**Automated tissue homogenizer, benchtop, four probes**

**Who needs it and why**
- Laboratories that prepare tissue samples in series. Doing it by hand, one tube at a time, is slow, noisy and carries material from sample to sample.

**What it does**
- Homogenizes 48 tubes per load with four rotor-stator probes at once, up to 25,000 rpm.
- Washes the probes in three separate stations between groups of tubes.
- Runs unattended; a jammed probe ends the run.

**Must work with**
- Round-bottom tubes, 19 mm outside, 17 mm bore, 100 mm long, samples up to 10 mL.
- 115 V outlet, 750 W at most.
- Rinse water from a carboy; no tap.

**Targets**
- Takes no more than 900 mm of bench width and 600 mm of depth, hoses included.
- Nothing higher than 750 mm above the bench, moving parts included.
- 50 kg at most, for two people to lift.
- With the probes raised, 5 s from the farthest tubes to the farthest wash station.
- Probes washed higher than the sample reached.
- Used rinse water replaced within 4 minutes.

**Loads and safety**
- Tough tissue pushes back with about 5 N on each probe.
- A probe that comes down on a finger or a capped tube presses with 60 N at most.
- Stopping must not depend on software.
- Spilled samples or rinse water must not reach mains parts.
- A rack that is missing or turned round must be noticed.

**Business**
- 40 machines a year.
- Premium product: reliability and clean samples come before cost.

---

**Four probes, twelve columns**

Four probes and 48 tubes make twelve columns of four. If the rows stand as far apart as the probes, the head needs only two motions, along the columns and up and down. The drive motors set the row pitch: each is 54 mm in diameter and sits in a 60 mm square flange, so 62 mm leaves 2 mm between flanges. I could pack the rows closer with one motor and a gearbox, but then one jam stops all four probes, and the bench has the depth anyway. The columns stand 28.2 mm apart.

Either the head travels or the tubes do. Rack and wash stations together span about 600 mm, and the farthest column is 539 mm from the farthest bath. A moving table would sweep 600 + 539 = 1,139 mm, and I have 900. So the rack and baths stand still, and the head travels along a housing at the rear.

The head hangs far forward. I estimate it at 5.4 kg, or 53 N, about 0.2 m in front of the rails, and the carriage adds 25 N at 0.04 m: 11.6 N m in all. One rail would take that as a twist on a 15 mm wide track. Two rails 383 mm apart turn it into 11.6 / 0.383 = 30 N at each, a pull at the upper one and a push at the lower. They lie on 12 mm aluminium beams, dowelled between two 10 mm cheeks.

The 5 s target asks for at least 110 mm/s, and I take 150. A screw of 2 mm lead would have to turn at 4,500 rpm. A toothed belt on a 16-tooth pulley moves 80 mm a turn, so the motor runs at 113 rpm. Its 1.2 N m on a 12.7 mm radius gives 94 N at best. Accelerating 8 kg at 1 m/s² takes 8 N, which leaves plenty for wipers and the cable chain.

**A head that can only lean**

The lift must reach nearly to the bottom of a 100 mm tube and clear its rim. I give it 111 mm: at the lowest point the tip is 5 mm above the tube's inside bottom, at the highest 17 mm above the rim.

A belt lift would need a brake to hold the head. A Tr8 x 2 screw doesn't: at an efficiency of 0.35 to 0.45 it should not run back, though vibration still has to prove that. With the motor's current set for 0.1 N m, thrust is 2π x 0.1 / 0.002 = 314 N times that efficiency, or 110 to 140 N.

That is too much to put on a finger, and a nut fixed to the head would add the head's weight to it. So the nut drives a separate yoke, and the lift block only rests on the yoke. Upward the screw carries the head; downward only its 53 N presses. Four probes in tough tissue push back with 4 x 5 = 20 N, so the head stays seated. If a probe lands on something, the yoke moves on alone, and a proximity switch in the block sees the gap; the controller then stops the spindles and lifts.

The block runs on two 12 mm rods with two ball bushes each, 67 mm between centres. The head's weight, taken at the middle of the probes, about 160 mm in front of the rods, loads each bush with 53 x 160 / 67 / 2 = 63 N, against a rating of 410 N.

**The probe at 25,000 rpm**

The probe is 13 mm outside, which leaves 2 mm all round in the tube. Inside runs a 5 mm shaft in 316 stainless, in a ball bearing above and a PTFE bush below, 123.5 mm apart. Taken as a simply supported bar, its first whirling speed is (π/2)√(EI/mL⁴) = 633 Hz, or 38,000 rpm; knife and drive collar hang outside the supports and lower that somewhat; how far, with the bush's give, must be worked out before release. A 4 mm shaft would come down to about 30,000 rpm, too near the working speed.

There is no seal to trap tissue. Liquid enters the stator tube through side holes and wets the bush. One screw releases the probe, and a twelve-point socket finds the motor's hexagon when it goes back in.

**Washing above the sample line**

A 10 mL sample stands about 70 mm up a probe, which is an estimate to be checked with real tubes. The first station is an ultrasonic bath, because tissue lodges in the stator's windows; the other two are rinse troughs. Standpipes hold the rinse at 77 mm up the lowered probes. Each trough holds about 56 x 218 x 82 mm = 1 L. A valve in the floor dumps it in an estimated 20 s, and a 0.4 L/min pump refills it from the carboy in 2.5 min.

**Water left, mains right**

Baths, pumps and valves fill the left of the machine; the fixed mains parts stand on the right, at least 8 mm above the floor plate. Of the fixed parts, only the ultrasonic transducers, under their bath, and their cable have to carry high voltage on the wet side. A 12 mm rubber dam divides the floor, with drain slots on both sides. The deck under the rack overhangs the console by 1 mm at the side and laps over its front, so spills run off outside. A guard covers the electrics below the carriage's opening.

The rack slides over a ramp 3 mm high and drops behind it. Two pins fit slots in its rear edge only. A rack that is turned round stops short, with its front still up on the ramps, and there its floor is 2.2 mm higher over the rack switch than when seated, beyond the switch's 2 mm range.

Two stops drop the relays by wire: a mushroom button on the left wall and a key on the console. Each spindle has its own current sensor, which shows a jam.

**Making forty a year**

Forty hoods and 160 probes a year don't carry moulds or press tools. Covers are 1.5 mm steel, laser cut, folded and powder coated; this asks for 3 mm outside bends and open corners. Ultrasonic tank, bath shelf, rack and guard are 304 stainless. Most frame and lift parts are milled 6061. Both troughs are milled from one HDPE block, with 11 mm corner radii so that a stout cutter can reach 97 mm down. Motors, rails, ball bushes, belt, pumps, valves, power supply and ultrasonic parts are bought.

Cables to the moving parts run in two chains with a 35 mm bending radius, five diameters of the 7 mm motor cable.

The frame with its rails and belt is built first and set on the floor plate. The lift unit, electrics and back panel follow, then the baths, covers, arm and probes. A hatch on the left opens on all three pumps. Changing the belt means taking off the belt clamp and the pulley's outer bearing bracket, and loosening the idler's plate, because the motor's slots are too short to slip the belt over the pulley flanges.

**Against the brief**

- 48 tubes of 19 mm in 19.5 mm holes, four at a time, three wash stations: met. The end stops leave 4.5 mm beyond the bath and 13 mm beyond the last column.
- 25,000 rpm: the motors' rating; to be tested in thick samples.
- Width: met without the enclosure, 783 of 900 mm over stop button and side screw.
- Depth: met without it, 398 of 600 mm over the hose tails, which leaves 200 mm for hoses.
- Height: met without the enclosure, about 655 mm over the motor leads with the head raised.
- Mass: the pieces add up to about 45 kg, 5 more than I budgeted. Under 50 without the enclosure named below; to be weighed with it.
- Power: met in steady running. 4 x 125 W motors, 70 W ultrasonics and 24 V x 4 A = 96 W make 666 W, which leaves 84 W for the supply's losses. Motors start one after another, but the last one's 2 to 3.7 A bring the total to 771 to 967 VA, over 750: the soft start must hold it below 1.6 A, which leaves 25 W for the supply's losses; to be tested.
- Travel: 539 / 150 = 3.6 s plus ramps; met. Lifting and lowering at 20 mm/s take about 5 s each on top.
- Wash height: 77 against about 70 mm; to be tested.
- Fresh rinse: about 2.8 min; the dump time is to be tested.
- Carboy: the fill pumps draw from it. Fresh rinse for every column takes 12 x 2 x 1 = 24 L plus sluicing; whether it holds that is a question for the buyer.
- Tissue's push: 20 N against the head's 53 N; met.
- Pressing force: 53 N by estimated weight, under 60; to be tested on a scale.
- Stop without software, rack detection: met.
- Unattended running, jam detection, carry-over between samples and spills: to be tested.
- Cost: not costed.

Two weak spots I can't accept: the lift can pinch, with 110 to 140 N plus the head's 53 N going down, between the yoke and its stop collar, and with 53 N less going up, between block and upper carriage; so can the traverse, with up to 94 N, between carriage and cheek. And the probes run in the open, without a door. Keeping hands safe is therefore missed. Before release a clear, vented enclosure round rack, baths and head must keep hands out of both, within the 50 kg, 750 mm of height and 900 x 600 mm of bench, with a door whose switch drops the stop relays by wire. The model doesn't have this enclosure, its door or the door switch yet. Its frame, hinges and vents, and how it closes against the hood, have to be worked out; 50 - 45 = 5 kg and 750 - 655 = 95 mm above the motor leads are left for it. How long the spindles run on has to be tested, and decides whether the door needs a lock; how warm the four 125 W motors get in there has to be tested too.

Two more stay open. The ultrasonic bath is filled by hand; if the buyer doesn't want that in unattended work, it needs a fill pump. Several board sockets are alike and should become different ones; until then each lead and its socket need the same mark, not in the model yet, and every input and output must be tried before the probes go in.

design.py (build123d, millimetres) builds the pieces and their assembly, and ends with product, the parts list, where each made piece names the folder of its shop programs. Its other words: bodies: what moves as one, the first standing still; joins: how the copies of a body hold; joints: a tree, each at 0 in the pose drawn; after: joints that move first; flexible: thin and springy; stops: copies that meet at the end of a range; couples: gears, screws, belts and cables; cables: drawn only; order: each copy with the way it comes from, and how far; show: about six seconds of the product at work; tube: a soft hose that may be pinched shut; prop: only held or worked on; slings: cloth or cord fast to two bodies; yearly: how many are made in a year; spec: the ratings, loads, sizes and flows of such a product; drives: what moves each axis; tools: tool points with their payload; unit: two parts of one bought reducer or screw. Part 1 of 5:

FILE: design.py
"""Automated tissue homogenizer: four rotor-stator probes on a traverse and a lift, three wash stations, a rack of 48 tubes."""

import math

from build123d import *


# Places are in the machine's frame: x from the left side, y from the foot of the console, z from the top of the floor plate.
UP, DOWN, LEFT, RIGHT, FORE, AFT = (0, 0, 1), (0, 0, -1), (-1, 0, 0), (1, 0, 0), (0, -1, 0), (0, 1, 0)
ON_BASE = (Align.CENTER, Align.CENTER, Align.MIN)

# Fasteners
PITCH = {2.5: 0.45, 3: 0.5, 4: 0.7, 5: 0.8, 8: 1, 12: 1.5, 16: 1.5}  # from M8 on they are fine threads
CLEAR = {2.5: 2.9, 3: 3.4, 4: 4.5, 5: 5.5}
COUNTERBORE = {3: 6.5, 4: 8, 5: 9.5}
CLINCH = {2.5: (4.2, 6.3, 1.5), 3: (4.2, 6.3, 1.5), 4: (5.4, 7.9, 2), 5: (6.4, 8.7, 2)}  # shank, body, height
STANDOFF = {3: 4.2, 4: 7.1}  # clinch standoffs, and their holes
CAP_HEAD = {2.5: (4.5, 2), 3: (5.5, 2.5), 4: (7, 3), 5: (8.5, 4)}  # diameter, key
BUTTON_HEAD = {3: (5.7, 1.65, 2), 4: (7.6, 2.2, 2.5), 5: (9.5, 2.75, 3)}  # diameter, height, key

# Housing
SHEET = 1.5
BEND = 2 * SHEET  # outside radius
SEAM = 0.5
WIDTH = 760
HEIGHT = 538
BACK_Y = 377  # inner face of the back panel
REAR_Y = BACK_Y + SHEET
TOWER_Y = 287  # front of the uprights
SPLIT_X = 295  # between wash module and console
FLOOR_T = 3
FLOOR_INSET = 1
FEET = [(35, 70), (35, 345), (360, 40), (340, 345), (720, 40), (738, 345)]
FLANGE = 20  # the covers' bottom flanges
FLANGE_HOLE = 13
AIR_SLOTS = [(x, 117) for x in range(550, 660, 12)]
AIR_SLOT = (60, 4)
DRAIN_SLOTS = [*((x, y) for x in (133, 206) for y in (90, 170, 325)), (330, 160), (700, 335)]  # a leak runs out here, on either side of the dam
DAM_X, DAM_H = (SPLIT_X + 1, SPLIT_X + 9), 12  # a rubber strip keeps what the baths and the guard shed from the mains parts

CONSOLE_LEAN = 7
LEAN = math.radians(CONSOLE_LEAN)
FRONT = Plane(origin=(0, 0, 0), x_dir=RIGHT, z_dir=(0, -math.cos(LEAN), math.sin(LEAN)))  # the console's face; its y runs up the slope
DECK_Z = 156
LIP_SEAM = 140  # up the slope, where the deck's lip ends; it laps over the console's front
STUB_Y = 42
SILL_Z, SILL_END_Z, SILL_Y = 180, 163, TOWER_Y - SEAM  # it is low in front of the upright
DECK_LAP = 1  # the deck overhangs the console's walls
DECK_TAPE, TAPE_GAP, TAPE_Y = (8, 3), 2, 20.5  # foam tape under the deck, squeezed by a third on those walls' edges
WALL_TOP = DECK_Z - SHEET - TAPE_GAP
DECK_SEAL = (2.5, 8)  # foam tape between the deck's edge and the wash module
DECK_BRACKET, SIDE_STANDOFF = (18, 30, 46), 8  # takes the side screw, clear of the tape
FRONT_SCREW = (529, 131)
SIDE_SCREW = (196, 118)
CONSOLE_SCREWS = [(330, FLANGE_HOLE), (725, FLANGE_HOLE), (WIDTH - FLANGE_HOLE, 60), (WIDTH - FLANGE_HOLE, 250)]
TIES, TIE_HOLE = [(297, 125), (345, 125)], 5.5  # studs inside the right wall brace the upright
CARRIER_X = (445, 620)
CARRIER_SCREWS = [(470, FLANGE_HOLE), (590, FLANGE_HOLE)]
POST_D, POST_BAR_HOLE = 12, 4.5  # a post is screwed onto its stud with a bar through this hole
POSTS = [(x, y) for x in (335, 645) for y in (52, 266)]

KEY_D = 8
KEY_ROWS = [61 + 13 * k for k in range(4)]
KEY_MID = (KEY_ROWS[0] + KEY_ROWS[1]) / 2
BLACK_KEYS = [(479, KEY_MID), (490, KEY_ROWS[1]), (501, KEY_MID), (490, KEY_ROWS[0]), (521, KEY_ROWS[1]), (521, KEY_ROWS[0]), (587, KEY_ROWS[0])]
YELLOW_KEYS = [(545, KEY_ROWS[1]), (545, KEY_ROWS[0]), (587, KEY_ROWS[3]), (587, KEY_ROWS[2])]
GREEN_KEY, STOP_KEY = (587, KEY_ROWS[1]), BLACK_KEYS[-1]  # start and stop; both are wired to the stop relays' latch
KEYS = [*BLACK_KEYS, *YELLOW_KEYS, GREEN_KEY]
LAMP_D = 3
LAMPS = [(533, KEY_ROWS[1]), (533, KEY_ROWS[0]), (577, KEY_ROWS[2]), (577, KEY_MID)]
DISPLAY_AT, DISPLAY = (512, 99), (100, 10)
KEYPAD_AT, KEYPAD = (532, 80), (160, 76)
KEYPAD_HOLES = [(x, y) for x in (-75, 0, 75) for y in (-33, 33)]
KEYPAD_DEPTH = SHEET + 8  # from the console's face to the board
KEYPAD_PLAY = 1  # round keys, lamps and display, for the scatter of two folds and the coat
KEY_RISE = 0.3  # the caps stand out of the console's face, and 0.2 short of the film
OVERLAY_AT, OVERLAY = (528, 81), (146, 64, 0.15)  # a clear film seals keys, lamps and display
FILM_SPACER_T, KEY_FREE = 0.5, 8  # a spacer sticks it on, and leaves it free of glue so far round each group of keys
KEY_GROUPS = [BLACK_KEYS[:4], [*BLACK_KEYS[4:6], *YELLOW_KEYS[:2]], [STOP_KEY, *YELLOW_KEYS[2:], *LAMPS[2:]]]

WASH_Y = (39, 285)
WASH_Z = 263
WASH_SKIRT = 195  # down to the cables, so that no finger gets to the transducers
HATCH_Y, HATCH_Z, HATCH_LAP = (100, 260), (40, 136), 14  # in the left wall; the pumps' heads, screws and clips all face it
HATCH_SCREWS = [(y, z) for y in (HATCH_Y[0] - HATCH_LAP / 2, HATCH_Y[1] + HATCH_LAP / 2) for z in HATCH_Z]
WASH_SCREWS = [(FLANGE_HOLE - 2, y) for y in (70, 255)]
WASH_RIGHT_SCREWS = [(y, 100) for y in (90, 230)]  # from under the deck into the bath shelf
WASH_SIDE_SCREW = (332, 220)
STOP_AT = (100, 222)  # stop button in the left wall, near its upper front corner

HOOD_Z = 456
HOOD_LIP = 6.5
HOOD_SKIRT = 56
UPRIGHT_T = 10
UPRIGHT_H = HEIGHT - 2 * SHEET
INSIDE_X = (SHEET + UPRIGHT_T, WIDTH - SHEET - UPRIGHT_T)
UPRIGHT_X = (SHEET + UPRIGHT_T / 2, WIDTH - SHEET - UPRIGHT_T / 2)
UPRIGHT_FOOT_Y = (300, 332, 364)
PANEL_SCREW_Z = (30, 200, 300, 400)
HOOD_SCREW_Z = (492, 526)
COVER_X, COVER_Y, COVER_Z = 732.5, 347.5, (140, 450)  # cable cover in the right rear corner
COVER_SCREWS = [(COVER_X - 10, z) for z in (190, 420)]

# Wash stations
BATH_Y = (49, 267)
BATH_FLOOR = 163
TANK_X, TANK_W, TANK_T = 106, 64, 1.2
TANK_FOOT = 13
TROUGH_X, TROUGH_W, TROUGH_R = (174.5, 239.5), 56, 11
TROUGH_BLOCK = ((140, 274), (43, 274))
GASKET_T, GASKET_GAP = 5, 3.5  # foam between the baths' rims and the cover
BATH_TOP = WASH_Z - SHEET - GASKET_GAP
OVERHANG = 1.5  # the cover's edges drip into the baths
TROUGH_FALL, FALL_Y = 2, (108, 208)  # the troughs' floors fall from the fill pipes to the dump ports
SUMP_Z = BATH_FLOOR - TROUGH_FALL
BATH_SCREW_Y = (60, 256)
TANK_SCREWS = [(TANK_X + side * (TANK_W / 2 - 7.5), y) for side in (-1, 1) for y in BATH_SCREW_Y]
TROUGH_SCREWS = [(x, y) for x in (185, 255) for y in BATH_SCREW_Y]
FILL_Y, DRAIN_Y, DUMP_Y, OUTLET_Y = 218, 94, 70, 157  # the pipes stand between the probes
TRANSDUCERS = [(TANK_X, 110), (TANK_X, 204)]
LEVEL_AT = (94, 246)  # the lowest level, 78 up the probes
STANDPIPE_H, FILL_PIPE_H = 84, 94  # the rinse stands 77 to 83 up the probes, and 12 or more under the cover; fresh water falls in from above it
PIPE_THREAD, PIPE_GRIP = 10, (17, 20)
SEAL, SEAL_GAP = (12, 17, 1.5), 1.2  # flat seals, squeezed by a fifth
DRAIN_SEAL, SWITCH_SEAL = (16, 21, SEAL[2]), (8, 14, SEAL[2])
SHELF_X, SHELF_Y, SHELF_Z = (58, SPLIT_X - SHEET), (45, 275), 140
SHELF_SCREWS = [(x, y) for x in (SHELF_X[0] + 11, SHELF_X[1] - 11) for y in (70, 250)]
FILL_X, DRAIN_X, DUMP_X = ([x + aside for x in TROUGH_X] for aside in (-15, 13, -17))
FILL_PORTS, DRAIN_PORTS, DUMP_PORTS = ([(x, y) for x in xs] for xs, y in ((FILL_X, FILL_Y), (DRAIN_X, DRAIN_Y), (DUMP_X, DUMP_Y)))
VALVE_BODY, VALVE_COIL = 26, (28, 36)  # a valve under each dump port empties its trough
PUMP_Y, PUMP_Z = (135, 180, 225), 98  # side by side on the shelf's left leg
PUMP_PORTS = [(TANK_X, OUTLET_Y), *FILL_PORTS[::-1]]  # what each one serves
PUMP_HEAD, PUMP_FLANGE, PUMP_MOTOR, PUMP_SCREW = (40, 40, 30), (20, 62, 3), (32, 52), 26
PUMP_BARB, PUMP_BARB_AT = 17, (11, 19)  # both point down: so far from the middle, and from the leg
PUMP_SCREWS = [(y, PUMP_Z + side * PUMP_SCREW) for y in PUMP_Y for side in (-1, 1)]
HOSE_WINDOW = ((114, 246), (7, 42))  # in the leg, under the pumps
UNION_Y, UNION_Z, CROSS_Z = REAR_Y - 14, 16, 30  # the hoses to the baths cross over those to the unions
UNIONS, DRAIN_UNIONS = [(152 - 26 * k, UNION_Z) for k in range(3)], [(179.5 + 32.5 * k, UNION_Z) for k in range(4)]
HOSE, DRAIN_HOSE = (6, 9, 28), (10, 14, 45)  # bore, outside, bending radius
HOSE_X, HOSE_Y = SHELF_X[0] - PUMP_BARB_AT[1], 300  # the hoses come down from the pumps here, and run straight back from here
HOSE_Z, PUMP_HOSE_Z = SHELF_Z - SEAL_GAP - 8, PUMP_Z - PUMP_HEAD[1] / 2 - 2  # their ends under the shelf, and under the pumps
HOSES = {  # the corners of each one's way
    **{f"{name}-1": [(HOSE_X, y + PUMP_BARB_AT[0], PUMP_HOSE_Z), (HOSE_X, y + PUMP_BARB_AT[0], z), (x, y + PUMP_BARB_AT[0], z), (x, UNION_Y, z)]
       for name, y, (x, z) in zip(("Waste hose", "Right inlet hose", "Left inlet hose"), PUMP_Y, UNIONS)},
    **{f"{name}-1": [(HOSE_X, y - PUMP_BARB_AT[0], PUMP_HOSE_Z), (HOSE_X, y - PUMP_BARB_AT[0], CROSS_Z), (*port, CROSS_Z), (*port, HOSE_Z)]
       for name, y, port in zip(("Bath hose", "Right fill hose", "Left fill hose"), PUMP_Y, PUMP_PORTS)},
}
DRAIN_HOSES = {f"{name}-{k}": [(*port, top), (*port, z), (x, HOSE_Y, z), (x, UNION_Y, z)]
               for name, ports, unions, top in (("Dump hose", DUMP_PORTS, DRAIN_UNIONS[::2], HOSE_Z - VALVE_BODY), ("Drain hose", DRAIN_PORTS, DRAIN_UNIONS[1::2], HOSE_Z))
               for k, (port, (x, z)) in enumerate(zip(ports, unions), 1)}
CLIP_L = 6

# Rack
RACK_X, RACK_Y = 490, 156  # its middle
RACK = (366, 230, 72)
RACK_LIP = 10
RACK_MIDDLE = 22
COLUMNS, COLUMN_PITCH = 12, 28.2
ROWS, ROW_PITCH = 4, 62
COLUMN_X = [RACK_X + (k - (COLUMNS - 1) / 2) * COLUMN_PITCH for k in range(COLUMNS)]
ROW_Y = [RACK_Y + (k - (ROWS - 1) / 2) * ROW_PITCH for k in range(ROWS)]
RACK_HOLES = (19.5, 19.5, 6)  # top, middle, floor
TUBE_D, TUBE_BORE, TUBE_L = 19, 17, 100  # for samples of up to 10 mL, which stand 70 up a probe
GUIDE_L = 250
GUIDE_WALL, GUIDE_H = 11, 13
GUIDE_LEDGE, LEDGE_H = 18, 5
GUIDE_LEAD = 3  # chamfers on wall and rear stop, and the ramp that the rack drops behind
GUIDE_SEAT, GUIDE_R = (-RACK[1] / 2 - 0.8, RACK[1] / 2 + 0.2), 2.5  # the ramp's foot and the rear stop
GUIDE_SCREW_Y = (-101, -83, 83, 101)
GUIDE_HALF = RACK[0] / 2 + SEAM  # from the rack's middle to a guide's wall
PIN_IN, PIN_Y, PIN_L = 11, 105, 12  # key pins: they pass slots in the rack's rear edge, and stop a rack that is turned round
KEY_SLOT = (10, 17, 10)  # wide, deep, high
RACK_Z = DECK_Z + LEDGE_H
RACK_SWITCH = (RACK_X, RACK_Y - ROW_PITCH)  # sees the rack only when it has dropped behind the ramps

# Traverse
HEAD_X = COLUMN_X[0]  # the head stands over the first column
BEAM_T, BEAM_Z = 12, (-42, 18)  # about the rail's middle
BEAM_L = INSIDE_X[1] - INSIDE_X[0]
BEAM_END_Z = (-30, 6)
BEAM_DOWEL, BEAM_DOWEL_Z = (5, 16), (-21, 14)  # dowels keep the two rails parallel
BEAM_PANEL_X, BEAM_PANEL_Z = (-240, 0, 240), -30
RAIL_SEAT = 2
RAIL_Z = (115, 498)
RAIL_Y = BACK_Y - BEAM_T + RAIL_SEAT
RAIL_HOLES = [40 * (k - 8.5) for k in range(18)]
BLOCK_X = 42
LIFT_Y = 317
CARRIAGE_L, CARRIAGE_T, CARRIAGE_Y = 140, 24, (-21, 34)
CARRIAGE_WEB, CARRIAGE_H = 8.5, 57.5
CARRIAGE_RAIL = 41  # from its face to the rail's middle
CARRIAGE_Z = (RAIL_Z[0] + CARRIAGE_RAIL, RAIL_Z[1] - CARRIAGE_RAIL)
BLOCK_HOLES = [(side * BLOCK_X + dx, dz) for side in (-1, 1) for dx in (-10, 10) for dz in (-12.5, 12.5)]  # miniature rail 15
NEMA17_HOLES = [(x, y) for x in (-15.5, 15.5) for y in (-15.5, 15.5)]  # NEMA 17
NEMA23_HOLES = [(x, y) for x in (-23.57, 23.57) for y in (-23.57, 23.57)]  # NEMA 23
BEARING_SEAT = 21.98  # bearing 608, pressed in
PILOT_SEAT = (22.1, 2.5)  # takes the NEMA 17 pilot, 22 x 2
TOP_SWITCH_X, NOTCH_X, NOTCH = 31, 43, (9, 14)
BRACKET_SCREW_X = (21, 42)
BUFFER_D, BUFFER_L, BUFFER_AT = 20, 20, (322, CARRIAGE_Z[0] - CARRIAGE_T / 2)
TRAVERSE = (INSIDE_X[0] + BUFFER_L + CARRIAGE_L / 2 - HEAD_X, INSIDE_X[1] - BUFFER_L - CARRIAGE_L / 2 - HEAD_X)
END_SWITCH, END_SWITCH_Y, END_SWITCH_Z = (15, 20, 80), 334, 393
END_SWITCH_SCREW_Z = (440, 458)
PLATE_T = 8
PLATE_Z = RAIL_Z[0] + BEAM_Z[0] - PLATE_T
PLATE_SCREW_X = (315, 345)  # from the beam's middle
PLATE_SCREW_Y = BACK_Y - BEAM_T / 2
BELT_R = 16 * 5 / math.tau  # 16 teeth of HTD 5M
ANCHOR = (38, 10, 51)
ANCHOR_Y = LIFT_Y + CARRIAGE_Y[1] - CARRIAGE_WEB - ANCHOR[1]
ANCHOR_SCREW_X, ANCHOR_SCREW_Z = 10, RAIL_Z[0] - 3
CLAMP = (38, 8, 34)
CLAMP_HOLES = [(x, z) for x in (-10, 10) for z in (-13, 13)]
CLAMP_GROOVE, CLAMP_TEETH = (3.6, 18.6, 2.1), 7  # wide, long, deep
CLAMP_CHANNEL = (16, 1.74)  # takes the belt between its teeth
BELT_Y, BELT_Z = ANCHOR_Y - 1.168 - BELT_R, PLATE_Z + 25  # the pulley's set screws stand clear of the plate
DRIVE_X = HEAD_X - 57.5 * 5  # the clamp's middle lies on a tooth
IDLER_X = DRIVE_X + 133 * 5
IDLER_PLATE_X = (684, 733.5)
PULLEY_BRACKET, BRACKET_FOOT, BRACKET_ARM = ((-32, 15), 30, 36), 12, 8  # an outboard bearing takes two thirds of the belt's pull
PULLEY_BRACKET_SCREWS, BRACKET_SINK = [(-26, -7), (-26, 7)], 3
BELT_SLOT, JACK_AT = 5, (332, PLATE_Z + PLATE_T / 2)  # the motor plate slides to tighten the belt
DRIVER_HOLE = 6  # lets a key through a cover
CHAIN = (14, 19)  # outside: across its bend, and wide
CHAIN_R, CHAIN_PITCH = 35, 15  # five diameters of the motors' cable
CHAIN_Y, CHAIN_Z = 369, RAIL_Z[1] + BEAM_Z[1]
CHAIN_FIXED_X, CHAIN_MOVING_X, CHAIN_TAB = 360, -46, 7
CHAIN_SCREWS, CHAIN_SCREW_Z = (CHAIN_TAB, CHAIN_TAB + 10), 10  # two in each end bracket; the moving one's, above the chain's underside
CHAIN_RUN_Y = CHAIN_Y - 2 * CHAIN_R  # the middle of the moving run
CHAIN_SHELF_Y, CHAIN_SHELF_FLANGES = (CHAIN_RUN_Y - CHAIN[0] / 2, 313), (16, 26)  # that run and the loop slide on a shelf; its front and its end flanges
CHAIN_SHELF_SCREWS = [(304, CHAIN_Z - down) for down in (10, 20)]
CHAIN_STANDOFF = 10  # the bracket reaches the chain on two of these, over the shelf
BRACKET_Y = CHAIN_RUN_Y + CHAIN[0] / 2 + CHAIN_STANDOFF

# Lift
ROD_D, ROD_X, ROD_SEAT = 12, 50, 14
ROD_L = CARRIAGE_Z[1] - CARRIAGE_Z[0] + 2 * ROD_SEAT
YOKE_Z, YOKE_T = 337, 10  # the nut drives a yoke, on which the lift block only rests: the screw cannot press the head down, and a hand can raise it
YOKE_BUSH = (ROD_D + 0.1, 14, YOKE_T)  # wrapped bush 12 x 14 x 10
LIFT_BLOCK, LIFT_Z = (136, 30, 103), YOKE_Z + YOKE_T
LIFT = (-104, CARRIAGE_Z[1] - LIFT_Z - LIFT_BLOCK[2])
LIFT_POCKET, LIFT_POCKET_AT = (26, 44, 20), [(-23, 36), (23, 36)]  # pockets in its back
TOUCH_AT, TOUCH_SEAT = (LIFT_POCKET_AT[1][0], 5), LIFT_POCKET_AT[1][1] - LIFT_POCKET[1] / 2  # a switch in the right one sees the yoke leave when a probe lands on something
CLIP_LAND, CLIP_WIDTH = 2, 1.1  # DIN 472 21 x 1
NUT_RECESS, SCREW_HOLE = (24, 8), 10.5
STOP_COLLAR, STOP_SCREW = (28, 11), (3.5, -10)  # clamping collar, and the seat of its screw
NUT_HOLES = [(8, 0), (0, 8), (-8, 0), (0, -8)]
LIFT_CHAIN_FOOT, LIFT_CHAIN_END, LIFT_CHAIN_EARS = 4, 66, 22  # a second chain hangs behind the block; its moving end, above the block's underside
LIFT_CHAIN_X = (NOTCH_X - 2 * CHAIN_R, NOTCH_X)  # its moving and its fixed run
LIFT_CHAIN_Y = LIFT_BLOCK[1] / 2 + LIFT_CHAIN_FOOT + CHAIN[1] / 2  # its middle, behind the rods
CABLE_WAY, CABLE_WAY_D = (-69, 89), 8  # round the block's left side

# Head
ARM_T, ARM_W, ARM_Z = 3, 68, 390
ARM_Y = LIFT_Y - LIFT_BLOCK[1] / 2  # its rear face
ARM_L = ARM_Y - 29
ARM_RIGHT_H, ARM_LEFT_H, ARM_LIP_H = (36, 52), 78, 20
ARM_SCREWS = [(x, z) for x in (-18, 18) for z in (24, 45)]
ARM_DOWEL, ARM_DOWELS, ARM_DOWEL_IN = (4, 12), [(-22, 34.5), (22, 34.5)], 8
ARM_SKIM = 0.3  # milled off the ears after folding, square to the row of probes
SPINDLE_Y = [y - ARM_Y for y in ROW_Y]
LOCK_Z, LOCK_HOLE = 24, 10.5  # above the arm's underside; the screw's head passes the wall, so that its tip bears
SPINDLE_BLOCK, SPINDLE_BLOCK_H = 56, 47
BLOCK_FOOT_HOLES = [(-18, -18), (18, 18)]
COLLAR_FLANGE, COLLAR_FLANGE_T, COLLAR_D, COLLAR_H = 60, 12, 58, 65
COLLAR_HOLES = [(x, y) for x in (-24, 24) for y in (-24, 24)]
MOTOR_D, MOTOR_H, BARREL_D, NOSE_D, NOSE_L = 54, 115, 50, 24, 20
COLLAR_BORE = BARREL_D + 0.4
VENT_D, VENT_Z = 19, 10  # uncovers the motor's outlet slots, on the left, so far above its shoulder
VENT_NOTCH = (28, 18)  # lets that air through the arm's left wall
NOSE_FLAT = 11.2  # the set screw bears here, and so turns the slots to the vent
BOOT_X, BOOT_LEAN, BOOT_L = -9, 10, 30
PROBE_Z = ARM_Z + ARM_T  # the probes' flanges bear here, under the blocks
COLLAR_Z = PROBE_Z + SPINDLE_BLOCK_H
MOTOR_Z = COLLAR_Z + COLLAR_FLANGE_T
BOX, BOX_Y, BOX_Z = (25, 188, 35), 194, 392  # socket box on the arm's left
BOX_POCKET = (21, 164, 20)
SPLICE, SPLICE_Y = (9.5, 20), -40  # shares the neutral out among the four sockets; its mouth faces along the pocket
BOX_SCREW_Y, SOCKET_Y, GLAND_Y, BOX_STUD_Y = (-88, 88), (-68, -26, 16, 58), 37, 74
ELBOW = (20, 26)  # the gland: out from the box, and on to the rear

# Probe
TIP_Z = 272
STATOR_D, STATOR_BORE, STATOR_L = 13, 10, PROBE_Z - 0.5 - TIP_Z
STATOR_SPIGOT, SPIGOT_PLAY = (12, 11.5), 0.02
STATOR_SEAT = (10.5, 27)
WINDOWS, WINDOW, WINDOW_Z = 4, (7, 3.2), 6
SIDE_HOLES = ((4, STATOR_SEAT[1] + 1), (3, 98))  # diameter, height: the lower goes through both walls and drains the tube down to the bush
SHANK_D, SHANK_L, SHANK_FLAT = 20, 27, 9.4
PROBE_FLANGE, PROBE_CONE = (26, 6), (17, 12)
PROBE_BORE, PROBE_SEAT = 9, (10.99, 5)  # bearing 685, pressed in
LOWER_BUSH_L, LOWER_BUSH_BORE = 10, 5.15  # the bore closes by 0.06 when it is pressed in
KNIFE_D, KNIFE_L, KNIFE_SLOT, KNIFE_R = 10.1, 16, (5.5, 8), 0.5
KNIFE_Z = TIP_Z + 0.5
SHAFT_D, SHAFT_THREAD, SHAFT_RELIEF, SHAFT_FLAT = 5, 7, (3, 1.8), (2, 8)
DRIVE_D, DRIVE_L, DRIVE_SEAT = 12, 17, 9
DRIVE_HEX, DRIVE_PILOT, DRIVE_HEX_L = 6.55, 6.7, 6.5  # twelve-point socket; takes a 6.35 hexagon that stands up to 0.1 off its axis
DRIVE_RAMP_R, DRIVE_RAMP = 3.4, 1.3  # a countersink in each of its corners points the teeth, which then turn the shaft into line
DRIVE_Z = PROBE_Z + SHANK_L + 1
SHAFT_L = DRIVE_Z + DRIVE_SEAT - KNIFE_Z - KNIFE_L

# Electrics
BOARD_T, BOARD_Z = 1.6, 12 - FLOOR_T
CONTROLLER_AT, CONTROLLER = (605, 117), (170, 110)
CONTROLLER_HOLES = [(x, y) for x in (-80, 0, 80) for y in (-50, 50)]
TRIAC_AT, TRIAC_BOARD = (641, 217), (186, 84)
TRIAC_HOLES = [(x, y) for x in (-88, 0, 88) for y in (-37, 37)]
CONTROLLER_PLUGS = {"traverse": (-66, 41), "stop": (-53, 41), "level": (-42, 41), "pump 1": (-31, 41), "pump 2": (-22, 41), "pump 3": (-13, 41), "fan": (-3, 41), "serial": (8, 41),
                    "lift": (22, 41), "top": (36, 41), "left": (48, 41), "right": (60, 41), "touch": (72, 41), "valves": (-17, 19), "supply": (-76, 24), "rack": (-76, -26), "keypad": (-60, -42), "spindles": (60, -20)}
SMALL_PLUGS = ("stop", "serial", "valves")  # JST PH, which doesn't mate with the JST XH of the pumps, fan, switches and steppers
TRIAC_PLUGS = {"mains": (-74, 26), "generator": (-22, 22), "motors": (45, 33), "control": (30, -35)}
KEYPAD_PLUG = (13, 3)
SUPPLY_AT, SUPPLY_Z, STRIP_Z = (432, 215), 15, 8  # all mains parts stand clear of the floor: these two on spacers, generator and filter on standoffs like the boards
GENERATOR_AT, GENERATOR, GENERATOR_EARS = (430, 105), (120, 70, 40), 134
FILTER_AT, FILTER, FILTER_EARS = (600, 322), (50, 45, 30), 62
STRIP_AT, STRIP_SCREW_X, STRIP_SEAT = (535, 296), (-16, 16), 6.4
INLET_AT, FAN_AT, SERIAL_AT = (650, 34), (480, 31.5), (400, 40)  # x, z on the back panel
SERIAL_EARS = 25  # D-sub 9

# The guard shuts the mains parts off from the carriage's trough, against hands and spills; it sheds only over its left end, beyond the dam
GUARD_T, GUARD_Z, GUARD_LIP = 1, 62, 5.5
GUARD_X, GUARD_Y = (SPLIT_X - 8, INSIDE_X[1] - SEAM), (TOWER_Y - 4, 366)
GUARD_LIP_X, GUARD_NOTCH = 680, (728, 345)  # the lip ends before the idler plate; the cables rise behind the notch
KERB = (6, 3)  # foam, from the lip round the notch and the right end
GUARD_END_X = DAM_X[1] + 2
GUARD_END_SCREWS = [(GUARD_END_X + 10, y) for y in (297, 350)]
GUARD_POST = (722, 297)
GROMMETS = [(308, 32), (345, 32)]

# Earthing. The inlet has its own stud; each strap runs from a stud in the floor plate to one on its piece: (place, stud's way, lug's way)
EARTH_AT = (INLET_AT[0], 300)
STRAPS = {
    "Bath shelf": (((45, 85, 0), UP, FORE), ((SHELF_X[0], 85, 60), LEFT, FORE)),
    "Wash left": (((25, 105, 0), UP, FORE), ((SHEET, 68, 60), RIGHT, UP)),
    "Console": (((715, 110, 0), UP, FORE), ((WIDTH - SHEET, 110, 60), LEFT, FORE)),
    "Deck": (((715, 135, 0), UP, AFT), ((715, 75, DECK_Z - SHEET), DOWN, AFT)),
    "Hood": (((700, 272, 0), UP, RIGHT), ((736, 300, HEIGHT - SHEET), DOWN, AFT)),
    "Back panel": (((606, 360, 0), UP, LEFT), ((606, BACK_Y, 30), FORE, LEFT)),
    "Arm": (((675, 290, 0), UP, FORE), ((HEAD_X - ARM_W / 2, BOX_Y - 5, BOX_Z + BOX[2] / 2), LEFT, AFT)),
}
WELD_FLANGE, WASHER_T = (5.5, 1), 0.8  # ISO 13918 PT M4; ISO 7089 M4, and DIN 6798 A 4.3 as tightened

# Profile rail, miniature 15; bought
RAIL_L = 700  # rail length; cut to order
RAIL_WR = 15  # rail width
RAIL_HR = 10  # rail height
RAIL_WAIST = 12.6  # rail width between the ball tracks
RAIL_PITCH = 40  # rail holes' pitch
RAIL_END = 6  # least distance from a rail hole to the rail's end
RAIL_HOLE = 3.5  # rail's screw hole
RAIL_HEAD = 6  # counterbore diameter
RAIL_SINK = 4.5  # counterbore depth
RAIL_H = 16  # height from the rail's underside to the carriage's top
RAIL_GAP = 4  # carriage's height above the rail's underside
RAIL_W = 32  # carriage width
RAIL_BODY = 32  # carriage width below the flange; W where it has none
RAIL_FLANGE = 5  # flange thickness
RAIL_LC = 42.1  # carriage length over its end caps
RAIL_LB = 26.7  # length of its steel block
RAIL_BX = 20  # carriage holes' pitch along the rail
RAIL_BY = 25  # carriage holes' pitch across
RAIL_TH = 3  # carriage holes' thread
RAIL_DEEP = 4  # carriage holes' thread depth

# Traverse motor, NEMA 23; bought
NEMA_S = 56.4  # side of the square flange
NEMA_L = 56  # body length behind the flange's face
NEMA_P = 47.14  # pitch of the four screw holes
NEMA_HOLE = 5.1  # screw hole: thread's diameter (NEMA 8 to 17, tapped) or through hole (23, 34)
NEMA_DEEP = 5  # depth of the screw hole
NEMA_PILOT = 38.1  # centring boss's diameter
NEMA_PH = 1.6  # centring boss's height
NEMA_D = 8  # shaft diameter
NEMA_SL = 45  # shaft's length from the flange's face
NEMA_FLAT = 7.5  # from the flat, or the keyway's floor, to the shaft's far side; equal to D if round
NEMA_CUT = 8  # width of the flat or keyway
NEMA_CL = 40  # length of the flat
NEMA_FRONT = 5  # front end cap's thickness
NEMA_REAR = 14  # rear end cap's thickness
NEMA_CH = 4  # chamfer of the four corners
NEMA_HEAD = 4.8  # room cut in the corners for screw heads, radius; 0 if the holes are tapped
NEMA_WIRE = 1.5  # lead's outer diameter

# Lift motor, a short NEMA 17 with Tr8 x 2 screw, which passes under the chain's shelf; bought
LEAD_S = 42.3  # side of the square flange
LEAD_L = 28  # body length behind the flange's face
LEAD_P = 31  # pitch of the four screw holes
LEAD_HOLE = 3  # tapped screw hole's thread
LEAD_DEEP = 4.5  # depth of the screw hole
LEAD_PILOT = 22  # centring boss's diameter
LEAD_PH = 2  # centring boss's height
LEAD_D = 8  # screw's outer diameter
LEAD_SL = 350  # screw's length from the flange's face
LEAD_FRONT = 8  # front end cap's thickness
LEAD_REAR = 9  # rear end cap's thickness
LEAD_CH = 4.5  # chamfer of the four corners
LEAD_NUT = 22  # nut flange's diameter
LEAD_NT = 3.5  # nut flange's thickness
LEAD_NB = 10.2  # nut barrel's diameter
LEAD_NL = 15  # nut's whole length
LEAD_NH = 3.5  # nut's screw hole

# Timing belt, HTD 5M; bought
BELT_PITCH = 5  # tooth pitch
BELT_W = 15  # belt width
BELT_TEETH = 282  # teeth in the whole loop
BELT_BACK = 1.168  # back of the belt, outside the pitch line
BELT_PLD = 0.572  # land between the teeth, inside the pitch line
BELT_TOOTH = [[0.58, 1.942], [1.069, 1.608], [1.436, 0.969], [1.8, 0]]  # half a tooth's outline: along the belt from its middle, depth below the land
BELT_N1 = 16  # teeth of pulley 1
BELT_N2 = 16  # teeth of pulley 2
BELT_C = IDLER_X - DRIVE_X  # distance between the pulleys' axes

# Timing pulley, HTD 5M; bought
PULLEY_TEETH = 16  # teeth
PULLEY_OD = 24.32  # diameter over the teeth
PULLEY_DEPTH = 2.16  # groove depth
PULLEY_TOP = 3.25  # groove width at the mouth
PULLEY_BOT = 3.05  # groove width at the bottom
PULLEY_ROUND = 1.48  # groove corner radius
PULLEY_FACE = 17  # width between the flanges
PULLEY_FD = 28  # flange diameter
PULLEY_FT = 1.5  # flange thickness
PULLEY_HUB = 17  # hub diameter
PULLEY_HUBL = 8  # hub length
PULLEY_L = 28.0  # length overall
PULLEY_BORE = 8  # bore, H8
PULLEY_SCREW = 4  # set screw thread
PULLEY_SCREWL = 4  # set screw length
PULLEY_SOCKET = 2  # hexagon key across flats

# Ball bush; bought
BUSH_SHAFT = 12  # shaft diameter (h6, hardened)
BUSH_D = 21  # outer diameter
BUSH_L = 30  # length
BUSH_SPAN = 23  # over the retaining ring grooves; 0 where there are none
BUSH_RING = 1.3  # groove width
BUSH_ROOT = 20  # groove diameter

# Circlip DIN 472; bought
CLIP_T = 1  # ring thickness
CLIP_LUG = 4.2  # height of the lugs, across the ring
CLIP_B = 2.3  # ring's width opposite the gap
CLIP_HOLE = 2  # plier holes
CLIP_GROOVE = 22  # groove diameter
CLIP_GAP = 5.0  # gap between the lugs, fitted

# Rubber foot; bought
FOOT_D = 30  # diameter at the product
FOOT_D2 = 25  # diameter at the floor
FOOT_H = 15  # height
FOOT_HOLE = 5.3  # hole for the screw
FOOT_SINK = 11  # recess for the screw's head
FOOT_SEAT = 4.2  # from the product to the face under the screw's head
FOOT_WASHER = 12.6  # washer's outside diameter
BASE = FLOOR_T + FOOT_H  # floor plate and feet

# Mains inlet; bought
INLET_W = 50  # overall width
INLET_H = 51.5  # overall height
INLET_CORE = 31  # width of the flange without its screw lugs
INLET_T = 3  # flange thickness
INLET_CUT_W = 27.5  # cut-out width
INLET_CUT_H = 47.5  # cut-out height
INLET_CUT_R = 2  # largest corner radius of the cut-out
INLET_SCREWS = [-20, 20]  # screws from the middle, along x; none if it snaps in
INLET_SCREW = 3.4  # screw hole, countersunk for M3
INLET_CLIPS = []  # sides with a snap, -1 and 1; none if it is screwed
INLET_PANEL = 5  # panel thickness (snap-in: exact, screwed: the most)
INLET_INLET_Y = -13.5  # middle of the inlet from the middle of the cut-out
INLET_FUSE_Y = [0.3]  # middle of the fuse drawer; none without a fuse
INLET_SWITCH_Y = 14  # middle of the switch
INLET_TILT = 9  # the rocker's tilt to either side
INLET_BEHIND = 24  # depth of the body behind the panel's outside
INLET_TAB = 4.8  # tab width, 0.8 thick
INLET_TAB_L = 8  # tab length

# Power supply; bought
PSU_L = 159  # length
PSU_W = 97  # width
PSU_H = 30  # height
PSU_HOLES = [[-58.5, -38.5], [-58.5, 38.5], [58.5, -38.5], [58.5, 38.5]]  # threaded holes in the base, x and y
PSU_THREAD = 3  # their thread
PSU_SCREW_IN = 2  # how deep a screw may enter the base
PSU_ENDS = 7  # screw terminals
PSU_PITCH = 9.5  # terminals, centre to centre
PSU_STEP = 17  # length of the terminals' end
PSU_VENTS = [16, 10]  # ventilation holes along and across
PSU_VENT_X = -8.5  # middle of the ventilation holes
PSU_FAN = []  # fan diameter; none if it cools by itself

# Fan; bought
FAN_S = 60  # side of the square frame
FAN_T = 25  # depth of the frame
FAN_P = 50  # pitch of the four screw holes
FAN_HOLE = 4.3  # screw hole
FAN_FL = 4  # thickness of each of the two flanges
FAN_BORE = 57  # air duct's inner diameter
FAN_HUB = 31  # rotor hub's diameter
FAN_BLADES = 7  # blades
FAN_ARMS = 3  # struts that hold the motor
FAN_ARM = 3  # depth of the struts
FAN_WIRE = 1.2  # lead's outer diameter

# Stop button, one-piece body; bought
ESTOP_D = 22  # threaded body in the hole
ESTOP_COLLAR, ESTOP_COLLAR_H = 29, 6
ESTOP_HEAD, ESTOP_RISE = 30, 21  # mushroom head; its top above the panel
ESTOP_STEM = 18
ESTOP_NUT, ESTOP_NUT_H = 29, 6
ESTOP_DEEP, ESTOP_TAB = 24, 7  # body behind the panel's front, and its tabs

# Hose barb; bought
BARB_D = 12  # thread's major diameter
BARB_PITCH = 1.5  # thread pitch
BARB_L = 10  # thread length
BARB_HEX = 17  # hexagon across flats
BARB_HEX_H = 6  # hexagon height
BARB_HOSE = 6  # hose bore
BARB_BARB = 7  # diameter over the barbs
BARB_BARB_L = 20  # length of the tail above the hexagon
BARB_N = 4  # barbs
BARB_BORE = 4  # waterway
BARB_H = 36  # overall length

# Ring terminal; bought
LUG_HOLE = 4.3  # hole in the ring
LUG_B = 8  # ring's outer diameter
LUG_T = 0.75  # ring thickness
LUG_F = 7  # from the stud's axis to the sleeve
LUG_H = 10  # sleeve length
LUG_BARREL = 3.3  # barrel's outer diameter; its bore is BARREL - 2 T
LUG_BARRELL = 4.8  # barrel length
LUG_SLEEVE = 4.3  # sleeve diameter before crimping

# Terminal strip; bought
STRIP_POLES = 6  # poles
STRIP_PITCH = 8  # pitch
STRIP_L = 47  # length
STRIP_W = 16.5  # width, along the wires
STRIP_H = 13  # height
STRIP_HOLE = 2.7  # fixing hole between poles
STRIP_TUBE = 4.4  # brass tube diameter
STRIP_BORE = 2.8  # wire hole
STRIP_SCREW = 2.5  # clamp screw thread
STRIP_HEAD = 4.0  # clamp screw's head, slotted, held in its shaft
STRIP_SY = 4.2  # screws from the middle, along the wires

# Grommet; bought
GROMMET_HOLE = 20  # hole in the panel
GROMMET_T = 1.5  # panel thickness
GROMMET_BORE = 15  # bore, for the cable
GROMMET_OD = 25  # flange diameter
GROMMET_F = 2  # flange thickness, each side
GROMMET_H = 5.5  # height over all


# Features that the pieces are built from


def slab(xs, ys, zs, mode=Mode.ADD):
    """A block between two x, two y and two z."""
    with Locations((min(xs), min(ys), min(zs))):
        Box(abs(xs[1] - xs[0]), abs(ys[1] - ys[0]), abs(zs[1] - zs[0]), align=Align.MIN, mode=mode)


def wall(plane, corners, thick, mode=Mode.ADD):
    """A flat wall of any outline, from a plane along its normal."""
    extrude(Face(Wire.make_polygon([plane.from_local_coords(c) for c in corners])), amount=thick, dir=plane.z_dir, mode=mode)


def fold(start, end, leg, other, thick=SHEET, relief=(0, 0)):
    """Turns the sharp outside edge where two walls meet into a bend of one thickness' inside radius; relief is left open at each end."""
    start, end, leg, other = Vector(start), Vector(end), Vector(leg).normalized(), Vector(other).normalized()
    along, half = (end - start).normalized(), math.radians(leg.get_angle(other)) / 2
    centre = (leg + other).normalized() * (2 * thick / math.sin(half))
    first, last = (way * (2 * thick / math.tan(half)) for way in (leg, other))
    extrude(Face(Wire.make_polygon([start, start + first, start + centre, start + last])), amount=(end - start).length, dir=along, mode=Mode.SUBTRACT)
    a, b, inner = start + along * relief[0], end - along * relief[1], (first + centre) / 2
    revolve(Face(Wire.make_polygon([a + first, a + inner, b + inner, b + first])), Axis(start + centre, (first - centre).cross(last - centre)), 180 - math.degrees(2 * half))


def holes(points, way, d, depth):
    """Round holes from these points along a direction."""
    with Locations(*[Plane(origin=p, z_dir=way) for p in points]):
        Cylinder(d / 2, depth, align=ON_BASE, mode=Mode.SUBTRACT)


def tapped(points, way, d, depth):
    """Blind tapped holes: the thread, and the core hole three pitches deeper."""
    holes(points, way, d, depth)
    holes(points, way, d - PITCH[d], depth + 3 * PITCH[d])


def counterbored(points, way, d, depth, through):
    holes(points, way, CLEAR[d], through)
    holes(points, way, COUNTERBORE[d], depth)


def turned(profile, mode=Mode.ADD):
    """A body of revolution about z from corners (diameter, z)."""
    revolve(Face(Wire.make_polygon([(d / 2, 0, z) for d, z in profile])), Axis.Z, mode=mode)


def hexagon_face(flats, z, turn=0):
    return Face(Wire.make_polygon([Vector(flats / math.sqrt(3), 0, z).rotate(Axis.Z, turn + 60 * k) for k in range(6)]))


def hexagon(flats, low, high, mode=Mode.ADD, turn=0):
    extrude(hexagon_face(flats, low, turn), amount=high - low, dir=UP, mode=mode)


def window(plane, us, vs, r, thick):
    """A rounded opening between two x and two y of a plane, along its normal."""
    outline = Face(Wire.make_polygon([plane.from_local_coords((us[i], vs[k])) for i, k in ((0, 0), (1, 0), (1, 1), (0, 1))]))
    extrude(outline.fillet_2d(r, outline.vertices()), amount=thick, dir=plane.z_dir, mode=Mode.SUBTRACT)


def on_front(x, up, behind=0):
    """A point of the console's sloping face."""
    return FRONT.from_local_coords((x, up, -behind))


def front_y(z, behind=0):
    return z * math.tan(LEAN) + behind / math.cos(LEAN)


def around(middle, size):
    return (middle - size / 2, middle + size / 2)


def ears(at, span):
    return [(at[0] - span / 2, at[1]), (at[0] + span / 2, at[1])]


def shifted(at, points):
    return [(at[0] + x, at[1] + y) for x, y in points]


def level(points, z):
    return [(x, y, z) for x, y in points]


UPRIGHT_FEET = [(x, y) for x in UPRIGHT_X for y in UPRIGHT_FOOT_Y]
FLOOR_SCREWS = [*CONSOLE_SCREWS, *CARRIER_SCREWS, *WASH_SCREWS, *SHELF_SCREWS, *GUARD_END_SCREWS, *UPRIGHT_FEET]
FLOOR_STUDS = [*POSTS, GUARD_POST, *(floor[0][:2] for floor, _ in STRAPS.values())]
MOTOR_PLATE_SCREWS = [(WIDTH / 2 - x, PLATE_SCREW_Y) for x in PLATE_SCREW_X]
UNIT_SCREWS = [*ears(GENERATOR_AT, GENERATOR_EARS), *ears(FILTER_AT, FILTER_EARS)]
STRIP_SCREWS = [(STRIP_AT[0] + x, STRIP_AT[1]) for x in STRIP_SCREW_X]
BOARD_POSTS = [*shifted(CONTROLLER_AT, CONTROLLER_HOLES), *shifted(TRIAC_AT, TRIAC_HOLES)]
GUIDE_SCREWS = [(RACK_X + side * (GUIDE_HALF + GUIDE_WALL / 2), RACK_Y + y) for side in (-1, 1) for y in GUIDE_SCREW_Y]
PANEL_SCREWS = [*((x, z) for x in UPRIGHT_X for z in PANEL_SCREW_Z), *((WIDTH / 2 + x, z + BEAM_PANEL_Z) for x in BEAM_PANEL_X for z in RAIL_Z)]
HOOD_SCREWS = [(x, z) for x in UPRIGHT_X for z in HOOD_SCREW_Z]
FAN_SCREWS = [(FAN_AT[0] + i * FAN_P / 2, FAN_AT[1] + k * FAN_P / 2) for i in (-1, 1) for k in (-1, 1)]
INLET_SCREWS_AT = [(INLET_AT[0] + x, INLET_AT[1]) for x in INLET_SCREWS]


# Housing: folded sheet, drawn in the machine's frame


def make_floor_plate():
    left, right, front = FLOOR_INSET, WIDTH - FLOOR_INSET, WASH_Y[0] + FLOOR_INSET / 2
    with BuildPart() as plate:
        with BuildSketch() as outline:
            Polygon((left, front), (SPLIT_X + left, front), (SPLIT_X + left, left), (right, left), (right, REAR_Y), (left, REAR_Y), align=None)
            fillet(outline.vertices(), 2)
            with Locations(*AIR_SLOTS, *DRAIN_SLOTS):
                SlotOverall(*AIR_SLOT, rotation=90, mode=Mode.SUBTRACT)
            for points, d in ((FLOOR_SCREWS, CLEAR[4]), (FEET, CLINCH[5][0]), (UNIT_SCREWS, STANDOFF[4]), ([*BOARD_POSTS, *STRIP_SCREWS], CLINCH[3][0]), (shifted(SUPPLY_AT, PSU_HOLES), CLEAR[3]),
                              ([EARTH_AT, *FLOOR_STUDS], 4), (MOTOR_PLATE_SCREWS, DRIVER_HOLE)):
                with Locations(*points):
                    Circle(d / 2, mode=Mode.SUBTRACT)
        extrude(amount=-FLOOR_T)
    return plate.part


def keypad_openings(behind):
    """Holes for keys, lamps and display through a sheet that lies so far behind the console's face."""
    with BuildSketch(FRONT.offset(-behind)) as openings:
        with Locations(*KEYS):
            Circle(KEY_D / 2 + KEYPAD_PLAY)
        with Locations(*LAMPS):
            Circle(LAMP_D / 2 + KEYPAD_PLAY)
        with Locations(DISPLAY_AT):
            RectangleRounded(DISPLAY[0] + 2 * KEYPAD_PLAY, DISPLAY[1] + 2 * KEYPAD_PLAY, KEYPAD_PLAY)
    return openings.sketch


def make_console():
    top = WALL_TOP / math.cos(LEAN)
    with BuildPart() as console:
        wall(FRONT.offset(-SHEET), [(SPLIT_X, 1), (WIDTH, 1), (WIDTH, top), (SPLIT_X, top)], SHEET)
        for x, rear in ((SPLIT_X, STUB_Y), (WIDTH - SHEET, REAR_Y)):  # the side walls
            wall(Plane.YZ.offset(x), [(0, 0), (rear, 0), (rear, WALL_TOP), (front_y(WALL_TOP), WALL_TOP)], SHEET)
        slab((SPLIT_X + 2 * BEND, WIDTH - 2 * BEND), (1, FLANGE + 1), (0, SHEET))
        slab((WIDTH - FLANGE, WIDTH), (FLANGE + 4, TOWER_Y - 4), (0, SHEET))
        fold((SPLIT_X, 0, 0), (WIDTH, 0, 0), FRONT.y_dir, AFT, relief=(2 * BEND, 2 * BEND))
        fold((WIDTH, 0, 0), (WIDTH, TOWER_Y - 2, 0), UP, LEFT, relief=(FLANGE + 4, 2))
        for x, way in ((SPLIT_X, RIGHT), (WIDTH, LEFT)):
            fold(on_front(x, -1), on_front(x, top + SHEET), way, -FRONT.z_dir, relief=(1 + BEND / math.tan(math.pi / 4 - LEAN / 2), SHEET))
        extrude(keypad_openings(0), amount=-SHEET, mode=Mode.SUBTRACT)
        holes([on_front(*FRONT_SCREW)], -FRONT.z_dir, CLEAR[4], SHEET)
        holes([(WIDTH, *SIDE_SCREW)], LEFT, CLEAR[4], SHEET)
        holes(level(CONSOLE_SCREWS, 0), UP, CLINCH[4][0], SHEET)
        holes(level(CARRIER_SCREWS, 0), UP, CLEAR[4], SHEET)
    return console.part

def on_overlay(points):
    return shifted([-v for v in OVERLAY_AT], points)


def film(thick):
    with BuildPart() as blank:
        with BuildSketch():
            RectangleRounded(*OVERLAY[:2], 3)
        extrude(amount=thick)
    return blank.part


def make_keypad_overlay():
    return film(OVERLAY[2])


def make_keypad_spacer():
    with BuildPart() as spacer:
        add(film(FILM_SPACER_T))
        for keys in KEY_GROUPS:
            window(Plane.XY, *((min(v) - KEY_FREE, max(v) + KEY_FREE) for v in zip(*on_overlay(keys))), 3, FILM_SPACER_T)
        window(Plane.XY, *(around(v, size + 2 * KEYPAD_PLAY) for v, size in zip(*on_overlay([DISPLAY_AT]), DISPLAY)), KEYPAD_PLAY, FILM_SPACER_T)
    return spacer.part


def make_keypad_carrier():  # carries the keypad board and the deck's front edge
    left, right = CARRIER_X
    low, high = SHEET, DECK_Z - SHEET
    with BuildPart() as carrier:
        wall(FRONT.offset(-2 * SHEET), [(left, 3), (right, 3), (right, high - 1), (left, high - 1)], SHEET)
        for z, inward, leg in ((low, SHEET, FRONT.y_dir), (high, -SHEET, -FRONT.y_dir)):
            y = front_y(z, SHEET)
            slab(CARRIER_X, (y + 1, y + FLANGE), (z, z + inward))
            fold((left, y, z), (right, y, z), leg, AFT)
        extrude(keypad_openings(SHEET), amount=-SHEET, mode=Mode.SUBTRACT)
        holes([on_front(*FRONT_SCREW, SHEET)], -FRONT.z_dir, CLINCH[4][0], SHEET)
        holes([on_front(*p, SHEET) for p in shifted(KEYPAD_AT, KEYPAD_HOLES)], -FRONT.z_dir, CLINCH[3][0], SHEET)
        holes(level(CARRIER_SCREWS, low), UP, CLINCH[4][0], SHEET)
    return carrier.part


def make_deck():
    """Laps over the console's front and overhangs its walls, so that a spill runs off outside."""
    xs, front, under = (SPLIT_X - DECK_LAP, WIDTH + DECK_LAP), front_y(DECK_Z, -SEAM - SHEET), DECK_Z - SHEET
    left, right = xs
    with BuildPart() as deck:
        slab(xs, (front + 1, SILL_Y), (under, DECK_Z))
        wall(FRONT.offset(SEAM), [(left, LIP_SEAM), (right, LIP_SEAM), (right, DECK_Z), (left, DECK_Z)], SHEET)
        slab(xs, (SILL_Y - SHEET, SILL_Y), (under, SILL_Z))
        fold((left, front, DECK_Z), (right, front, DECK_Z), -FRONT.y_dir, AFT)
        fold((left, SILL_Y, under), (right, SILL_Y, under), FORE, UP)
        slab((left, SPLIT_X + SHEET), (WASH_Y[0] - SEAM, SILL_Y), (0, SILL_Z), Mode.SUBTRACT)  # clears the wash module, and presses on its seal
        slab((INSIDE_X[1], right), (SILL_Y - SHEET, SILL_Y), (SILL_END_Z, SILL_Z), Mode.SUBTRACT)
        holes(level(GUIDE_SCREWS, DECK_Z), DOWN, CLINCH[3][0], SHEET)
        holes(level(POSTS, DECK_Z), DOWN, CLEAR[4], SHEET)
        holes(level([RACK_SWITCH], DECK_Z), DOWN, 8.4, SHEET)
    return deck.part


def make_deck_bracket():  # holds the deck's right edge down on its tape
    (foot, wide, high), x, top = DECK_BRACKET, WIDTH - SIDE_STANDOFF, DECK_Z - SHEET
    ys = around(SIDE_SCREW[0], wide)
    with BuildPart() as bracket:
        slab((x - foot, x), ys, (top - SHEET, top))
        slab((x - SHEET, x), ys, (top - high, top))
        fold((x, ys[0], top), (x, ys[1], top), LEFT, DOWN)
        holes([(x, *SIDE_SCREW)], LEFT, STANDOFF[4], SHEET)
    return bracket.part


STATION_X = [around(TANK_X, TANK_W - 2 * OVERHANG), *(around(x, TROUGH_W - 2 * OVERHANG) for x in TROUGH_X)]
STATION_Y = (BATH_Y[0] + OVERHANG, BATH_Y[1] - OVERHANG)


def make_wash_cover():
    """Front, top and rear skirt; the two sides are welded on."""
    (front, back), xs = WASH_Y, (SHEET, SPLIT_X - SHEET)
    with BuildPart() as cover:
        slab(xs, WASH_Y, (WASH_Z - SHEET, WASH_Z))
        for y, inward, low in ((front, 1, 0), (back, -1, WASH_Z - WASH_SKIRT)):
            slab(xs, (y, y + inward * SHEET), (low, WASH_Z))
            fold((xs[0], y, WASH_Z), (xs[1], y, WASH_Z), DOWN, (0, inward, 0))
        with BuildSketch(Plane.XY.offset(WASH_Z)):  # the three stations
            for left, right in STATION_X:
                with Locations(((left + right) / 2, sum(STATION_Y) / 2)):
                    RectangleRounded(right - left, STATION_Y[1] - STATION_Y[0], 3)
        extrude(amount=-SHEET, mode=Mode.SUBTRACT)
    return cover.part


def make_bath_gasket():  # sticks under the cover; drawn at its free thickness
    with BuildPart() as gasket:
        slab((STATION_X[0][0] - 7, STATION_X[2][1] + 7), (STATION_Y[0] - 7, STATION_Y[1] + 7), (0, GASKET_T))
        for xs in STATION_X:
            window(Plane.XY, xs, STATION_Y, 3, GASKET_T)
    return gasket.part


def wash_side(xs, rear):
    with BuildPart() as side:
        slab(xs, (WASH_Y[0], rear), (0, WASH_Z))
        fillet(side.edges().filter_by(Axis.X).group_by(Axis.Z)[-1], BEND)
    return side.part


def make_wash_left():
    front, back = WASH_Y
    with BuildPart() as side:
        add(wash_side((0, SHEET), REAR_Y))
        slab((0, FLANGE - 2), (front + BEND, back - BEND), (0, SHEET))
        fold((0, front, 0), (0, back, 0), UP, RIGHT, relief=(BEND, BEND))
        holes(level(WASH_SCREWS, 0), UP, CLINCH[4][0], SHEET)
        holes([(0, *WASH_SIDE_SCREW)], RIGHT, CLEAR[4], SHEET)
        holes([(0, *JACK_AT)], RIGHT, DRIVER_HOLE, SHEET)
        holes([(0, *STOP_AT)], RIGHT, ESTOP_D + 0.3, SHEET)  # 22 mm panel device
        window(Plane.YZ, HATCH_Y, HATCH_Z, 8, SHEET)
        holes([(0, *p) for p in HATCH_SCREWS], RIGHT, CLINCH[4][0], SHEET)
    return side.part


def make_hatch():
    with BuildPart() as hatch:
        slab((-SHEET, 0), *((low - HATCH_LAP, high + HATCH_LAP) for low, high in (HATCH_Y, HATCH_Z)))
        fillet(hatch.edges().filter_by(Axis.X), 5)
        holes([(0, *p) for p in HATCH_SCREWS], LEFT, CLEAR[4], SHEET)
    return hatch.part


def make_wash_right():
    with BuildPart() as side:
        add(wash_side((SPLIT_X - SHEET, SPLIT_X), WASH_Y[1]))
        holes([(SPLIT_X, *p) for p in WASH_RIGHT_SCREWS], LEFT, 5, SHEET)
    return side.part


def make_hood():
    """Its rear skirt lies on the back panel; the others stand off the uprights, for the coats and the folds' scatter."""
    xs, front, back = (-SEAM, WIDTH + SEAM), TOWER_Y - SEAM - SHEET, REAR_Y + SHEET
    lip = (INSIDE_X[0] + 1, INSIDE_X[1] - 1)
    with BuildPart() as hood:
        slab(xs, (front, back), (HEIGHT - SHEET, HEIGHT))
        slab(xs, (front, front + SHEET), (HOOD_Z, HEIGHT))
        slab(xs, (REAR_Y, back), (HEIGHT - HOOD_SKIRT, HEIGHT))
        slab(lip, (front, front + HOOD_LIP), (HOOD_Z, HOOD_Z + SHEET))
        fold((lip[0] - SHEET, front, HOOD_Z), (lip[1] + SHEET, front, HOOD_Z), UP, AFT, relief=(SHEET, SHEET))
        for x, inward in zip(xs, (1, -1)):
            slab((x, x + inward * SHEET), (front + SHEET + SEAM, REAR_Y - SEAM), (HOOD_Z, HEIGHT))
            fold((x, front, HEIGHT), (x, back, HEIGHT), DOWN, (inward, 0, 0), relief=(BEND, BEND))
        for y, leg in ((front, AFT), (back, FORE)):
            fold((xs[0], y, HEIGHT), (xs[1], y, HEIGHT), DOWN, leg, relief=(BEND, BEND))
        holes([(x, back, z) for x, z in HOOD_SCREWS], FORE, CLEAR[4], SHEET)
    return hood.part


def make_back_panel():
    with BuildPart() as panel:
        with BuildSketch(Plane.XZ.offset(-BACK_Y)):
            with Locations((WIDTH / 2, UPRIGHT_H / 2)):
                RectangleRounded(WIDTH - 2 * SHEET, UPRIGHT_H, 2)
            with Locations(INLET_AT):  # IEC 60320 C14 with switch and fuse
                RectangleRounded(INLET_CUT_W, INLET_CUT_H, 1, mode=Mode.SUBTRACT)
            with Locations(SERIAL_AT):  # D-sub 9
                RectangleRounded(19.5, 11.4, 2, mode=Mode.SUBTRACT)
            for k in range(-4, 5):  # fan grille
                with Locations((FAN_AT[0], FAN_AT[1] + 6 * k)):
                    SlotOverall(round(math.sqrt(FAN_BORE**2 - (12 * k) ** 2)), 4, mode=Mode.SUBTRACT)
            for points, d in (([*PANEL_SCREWS, *HOOD_SCREWS, *FAN_SCREWS, *COVER_SCREWS], CLEAR[4]), ([*INLET_SCREWS_AT, *ears(SERIAL_AT, SERIAL_EARS)], CLEAR[3]), (UNIONS, 12.4), (DRAIN_UNIONS, 16.4), ([STRAPS["Back panel"][1][0][::2]], 4)):
                with Locations(*points):
                    Circle(d / 2, mode=Mode.SUBTRACT)
        extrude(amount=-SHEET)
    return panel.part


def make_cable_cover():
    with BuildPart() as cover:
        slab((COVER_X, INSIDE_X[1] - SEAM), (COVER_Y, COVER_Y + SHEET), COVER_Z)
        slab((COVER_X, COVER_X + SHEET), (COVER_Y, BACK_Y), COVER_Z)
        slab((COVER_X - FLANGE + 2, COVER_X + SHEET), (BACK_Y - SHEET, BACK_Y), COVER_Z)
        fold((COVER_X, COVER_Y, COVER_Z[0]), (COVER_X, COVER_Y, COVER_Z[1]), RIGHT, AFT)
        fold((COVER_X + SHEET, BACK_Y, COVER_Z[0]), (COVER_X + SHEET, BACK_Y, COVER_Z[1]), LEFT, FORE)
        holes([(x, BACK_Y, z) for x, z in COVER_SCREWS], FORE, CLINCH[4][0], SHEET)
    return cover.part


def make_post(high):
    with BuildPart() as post:
        Cylinder(POST_D / 2, high, align=ON_BASE)
        chamfer(post.edges().filter_by(GeomType.CIRCLE), 0.5)
        tapped([(0, 0, 0)], UP, 4, 11)
        tapped([(0, 0, high)], DOWN, 4, 11)
        holes([(POST_D / 2, 0, high - 25)], LEFT, POST_BAR_HOLE, POST_D)
    return post.part


def make_deck_post():
    return make_post(DECK_Z - SHEET)


def make_guard_post():
    return make_post(GUARD_Z)


def make_guard():
    (left, right), (front, back), top = GUARD_X, GUARD_Y, GUARD_Z + GUARD_T
    start, tongue = SPLIT_X + SEAM, (front + BEND, back - BEND)
    with BuildPart() as guard:
        slab((start, right), GUARD_Y, (GUARD_Z, top))
        slab((GUARD_NOTCH[0], right), (GUARD_NOTCH[1], back), (GUARD_Z, top), Mode.SUBTRACT)
        slab((start, right), (front, front + GUARD_T), (GUARD_Z, DECK_Z - SHEET - SEAM))
        slab((start, start + BEND), (front, front + GUARD_T), (DECK_Z - DECK_SEAL[1] - SEAM, DECK_Z), Mode.SUBTRACT)  # clears the deck's seal
        slab((start, GUARD_LIP_X), (back - GUARD_T, back), (GUARD_Z, GUARD_Z + GUARD_LIP))
        slab((left, start), tongue, (GUARD_Z, top))
        slab((left, left + GUARD_T), tongue, (top - GUARD_LIP, top))  # drip edge
        fold((start, front, GUARD_Z), (right, front, GUARD_Z), UP, AFT, GUARD_T)
        fold((start, back, GUARD_Z), (GUARD_NOTCH[0], back, GUARD_Z), UP, FORE, GUARD_T, (0, GUARD_NOTCH[0] - GUARD_LIP_X))
        fold((left, tongue[0], top), (left, tongue[1], top), DOWN, RIGHT, GUARD_T)
        holes(level([*GUARD_END_SCREWS, GUARD_POST], GUARD_Z), UP, CLEAR[4], GUARD_T)
    return guard.part
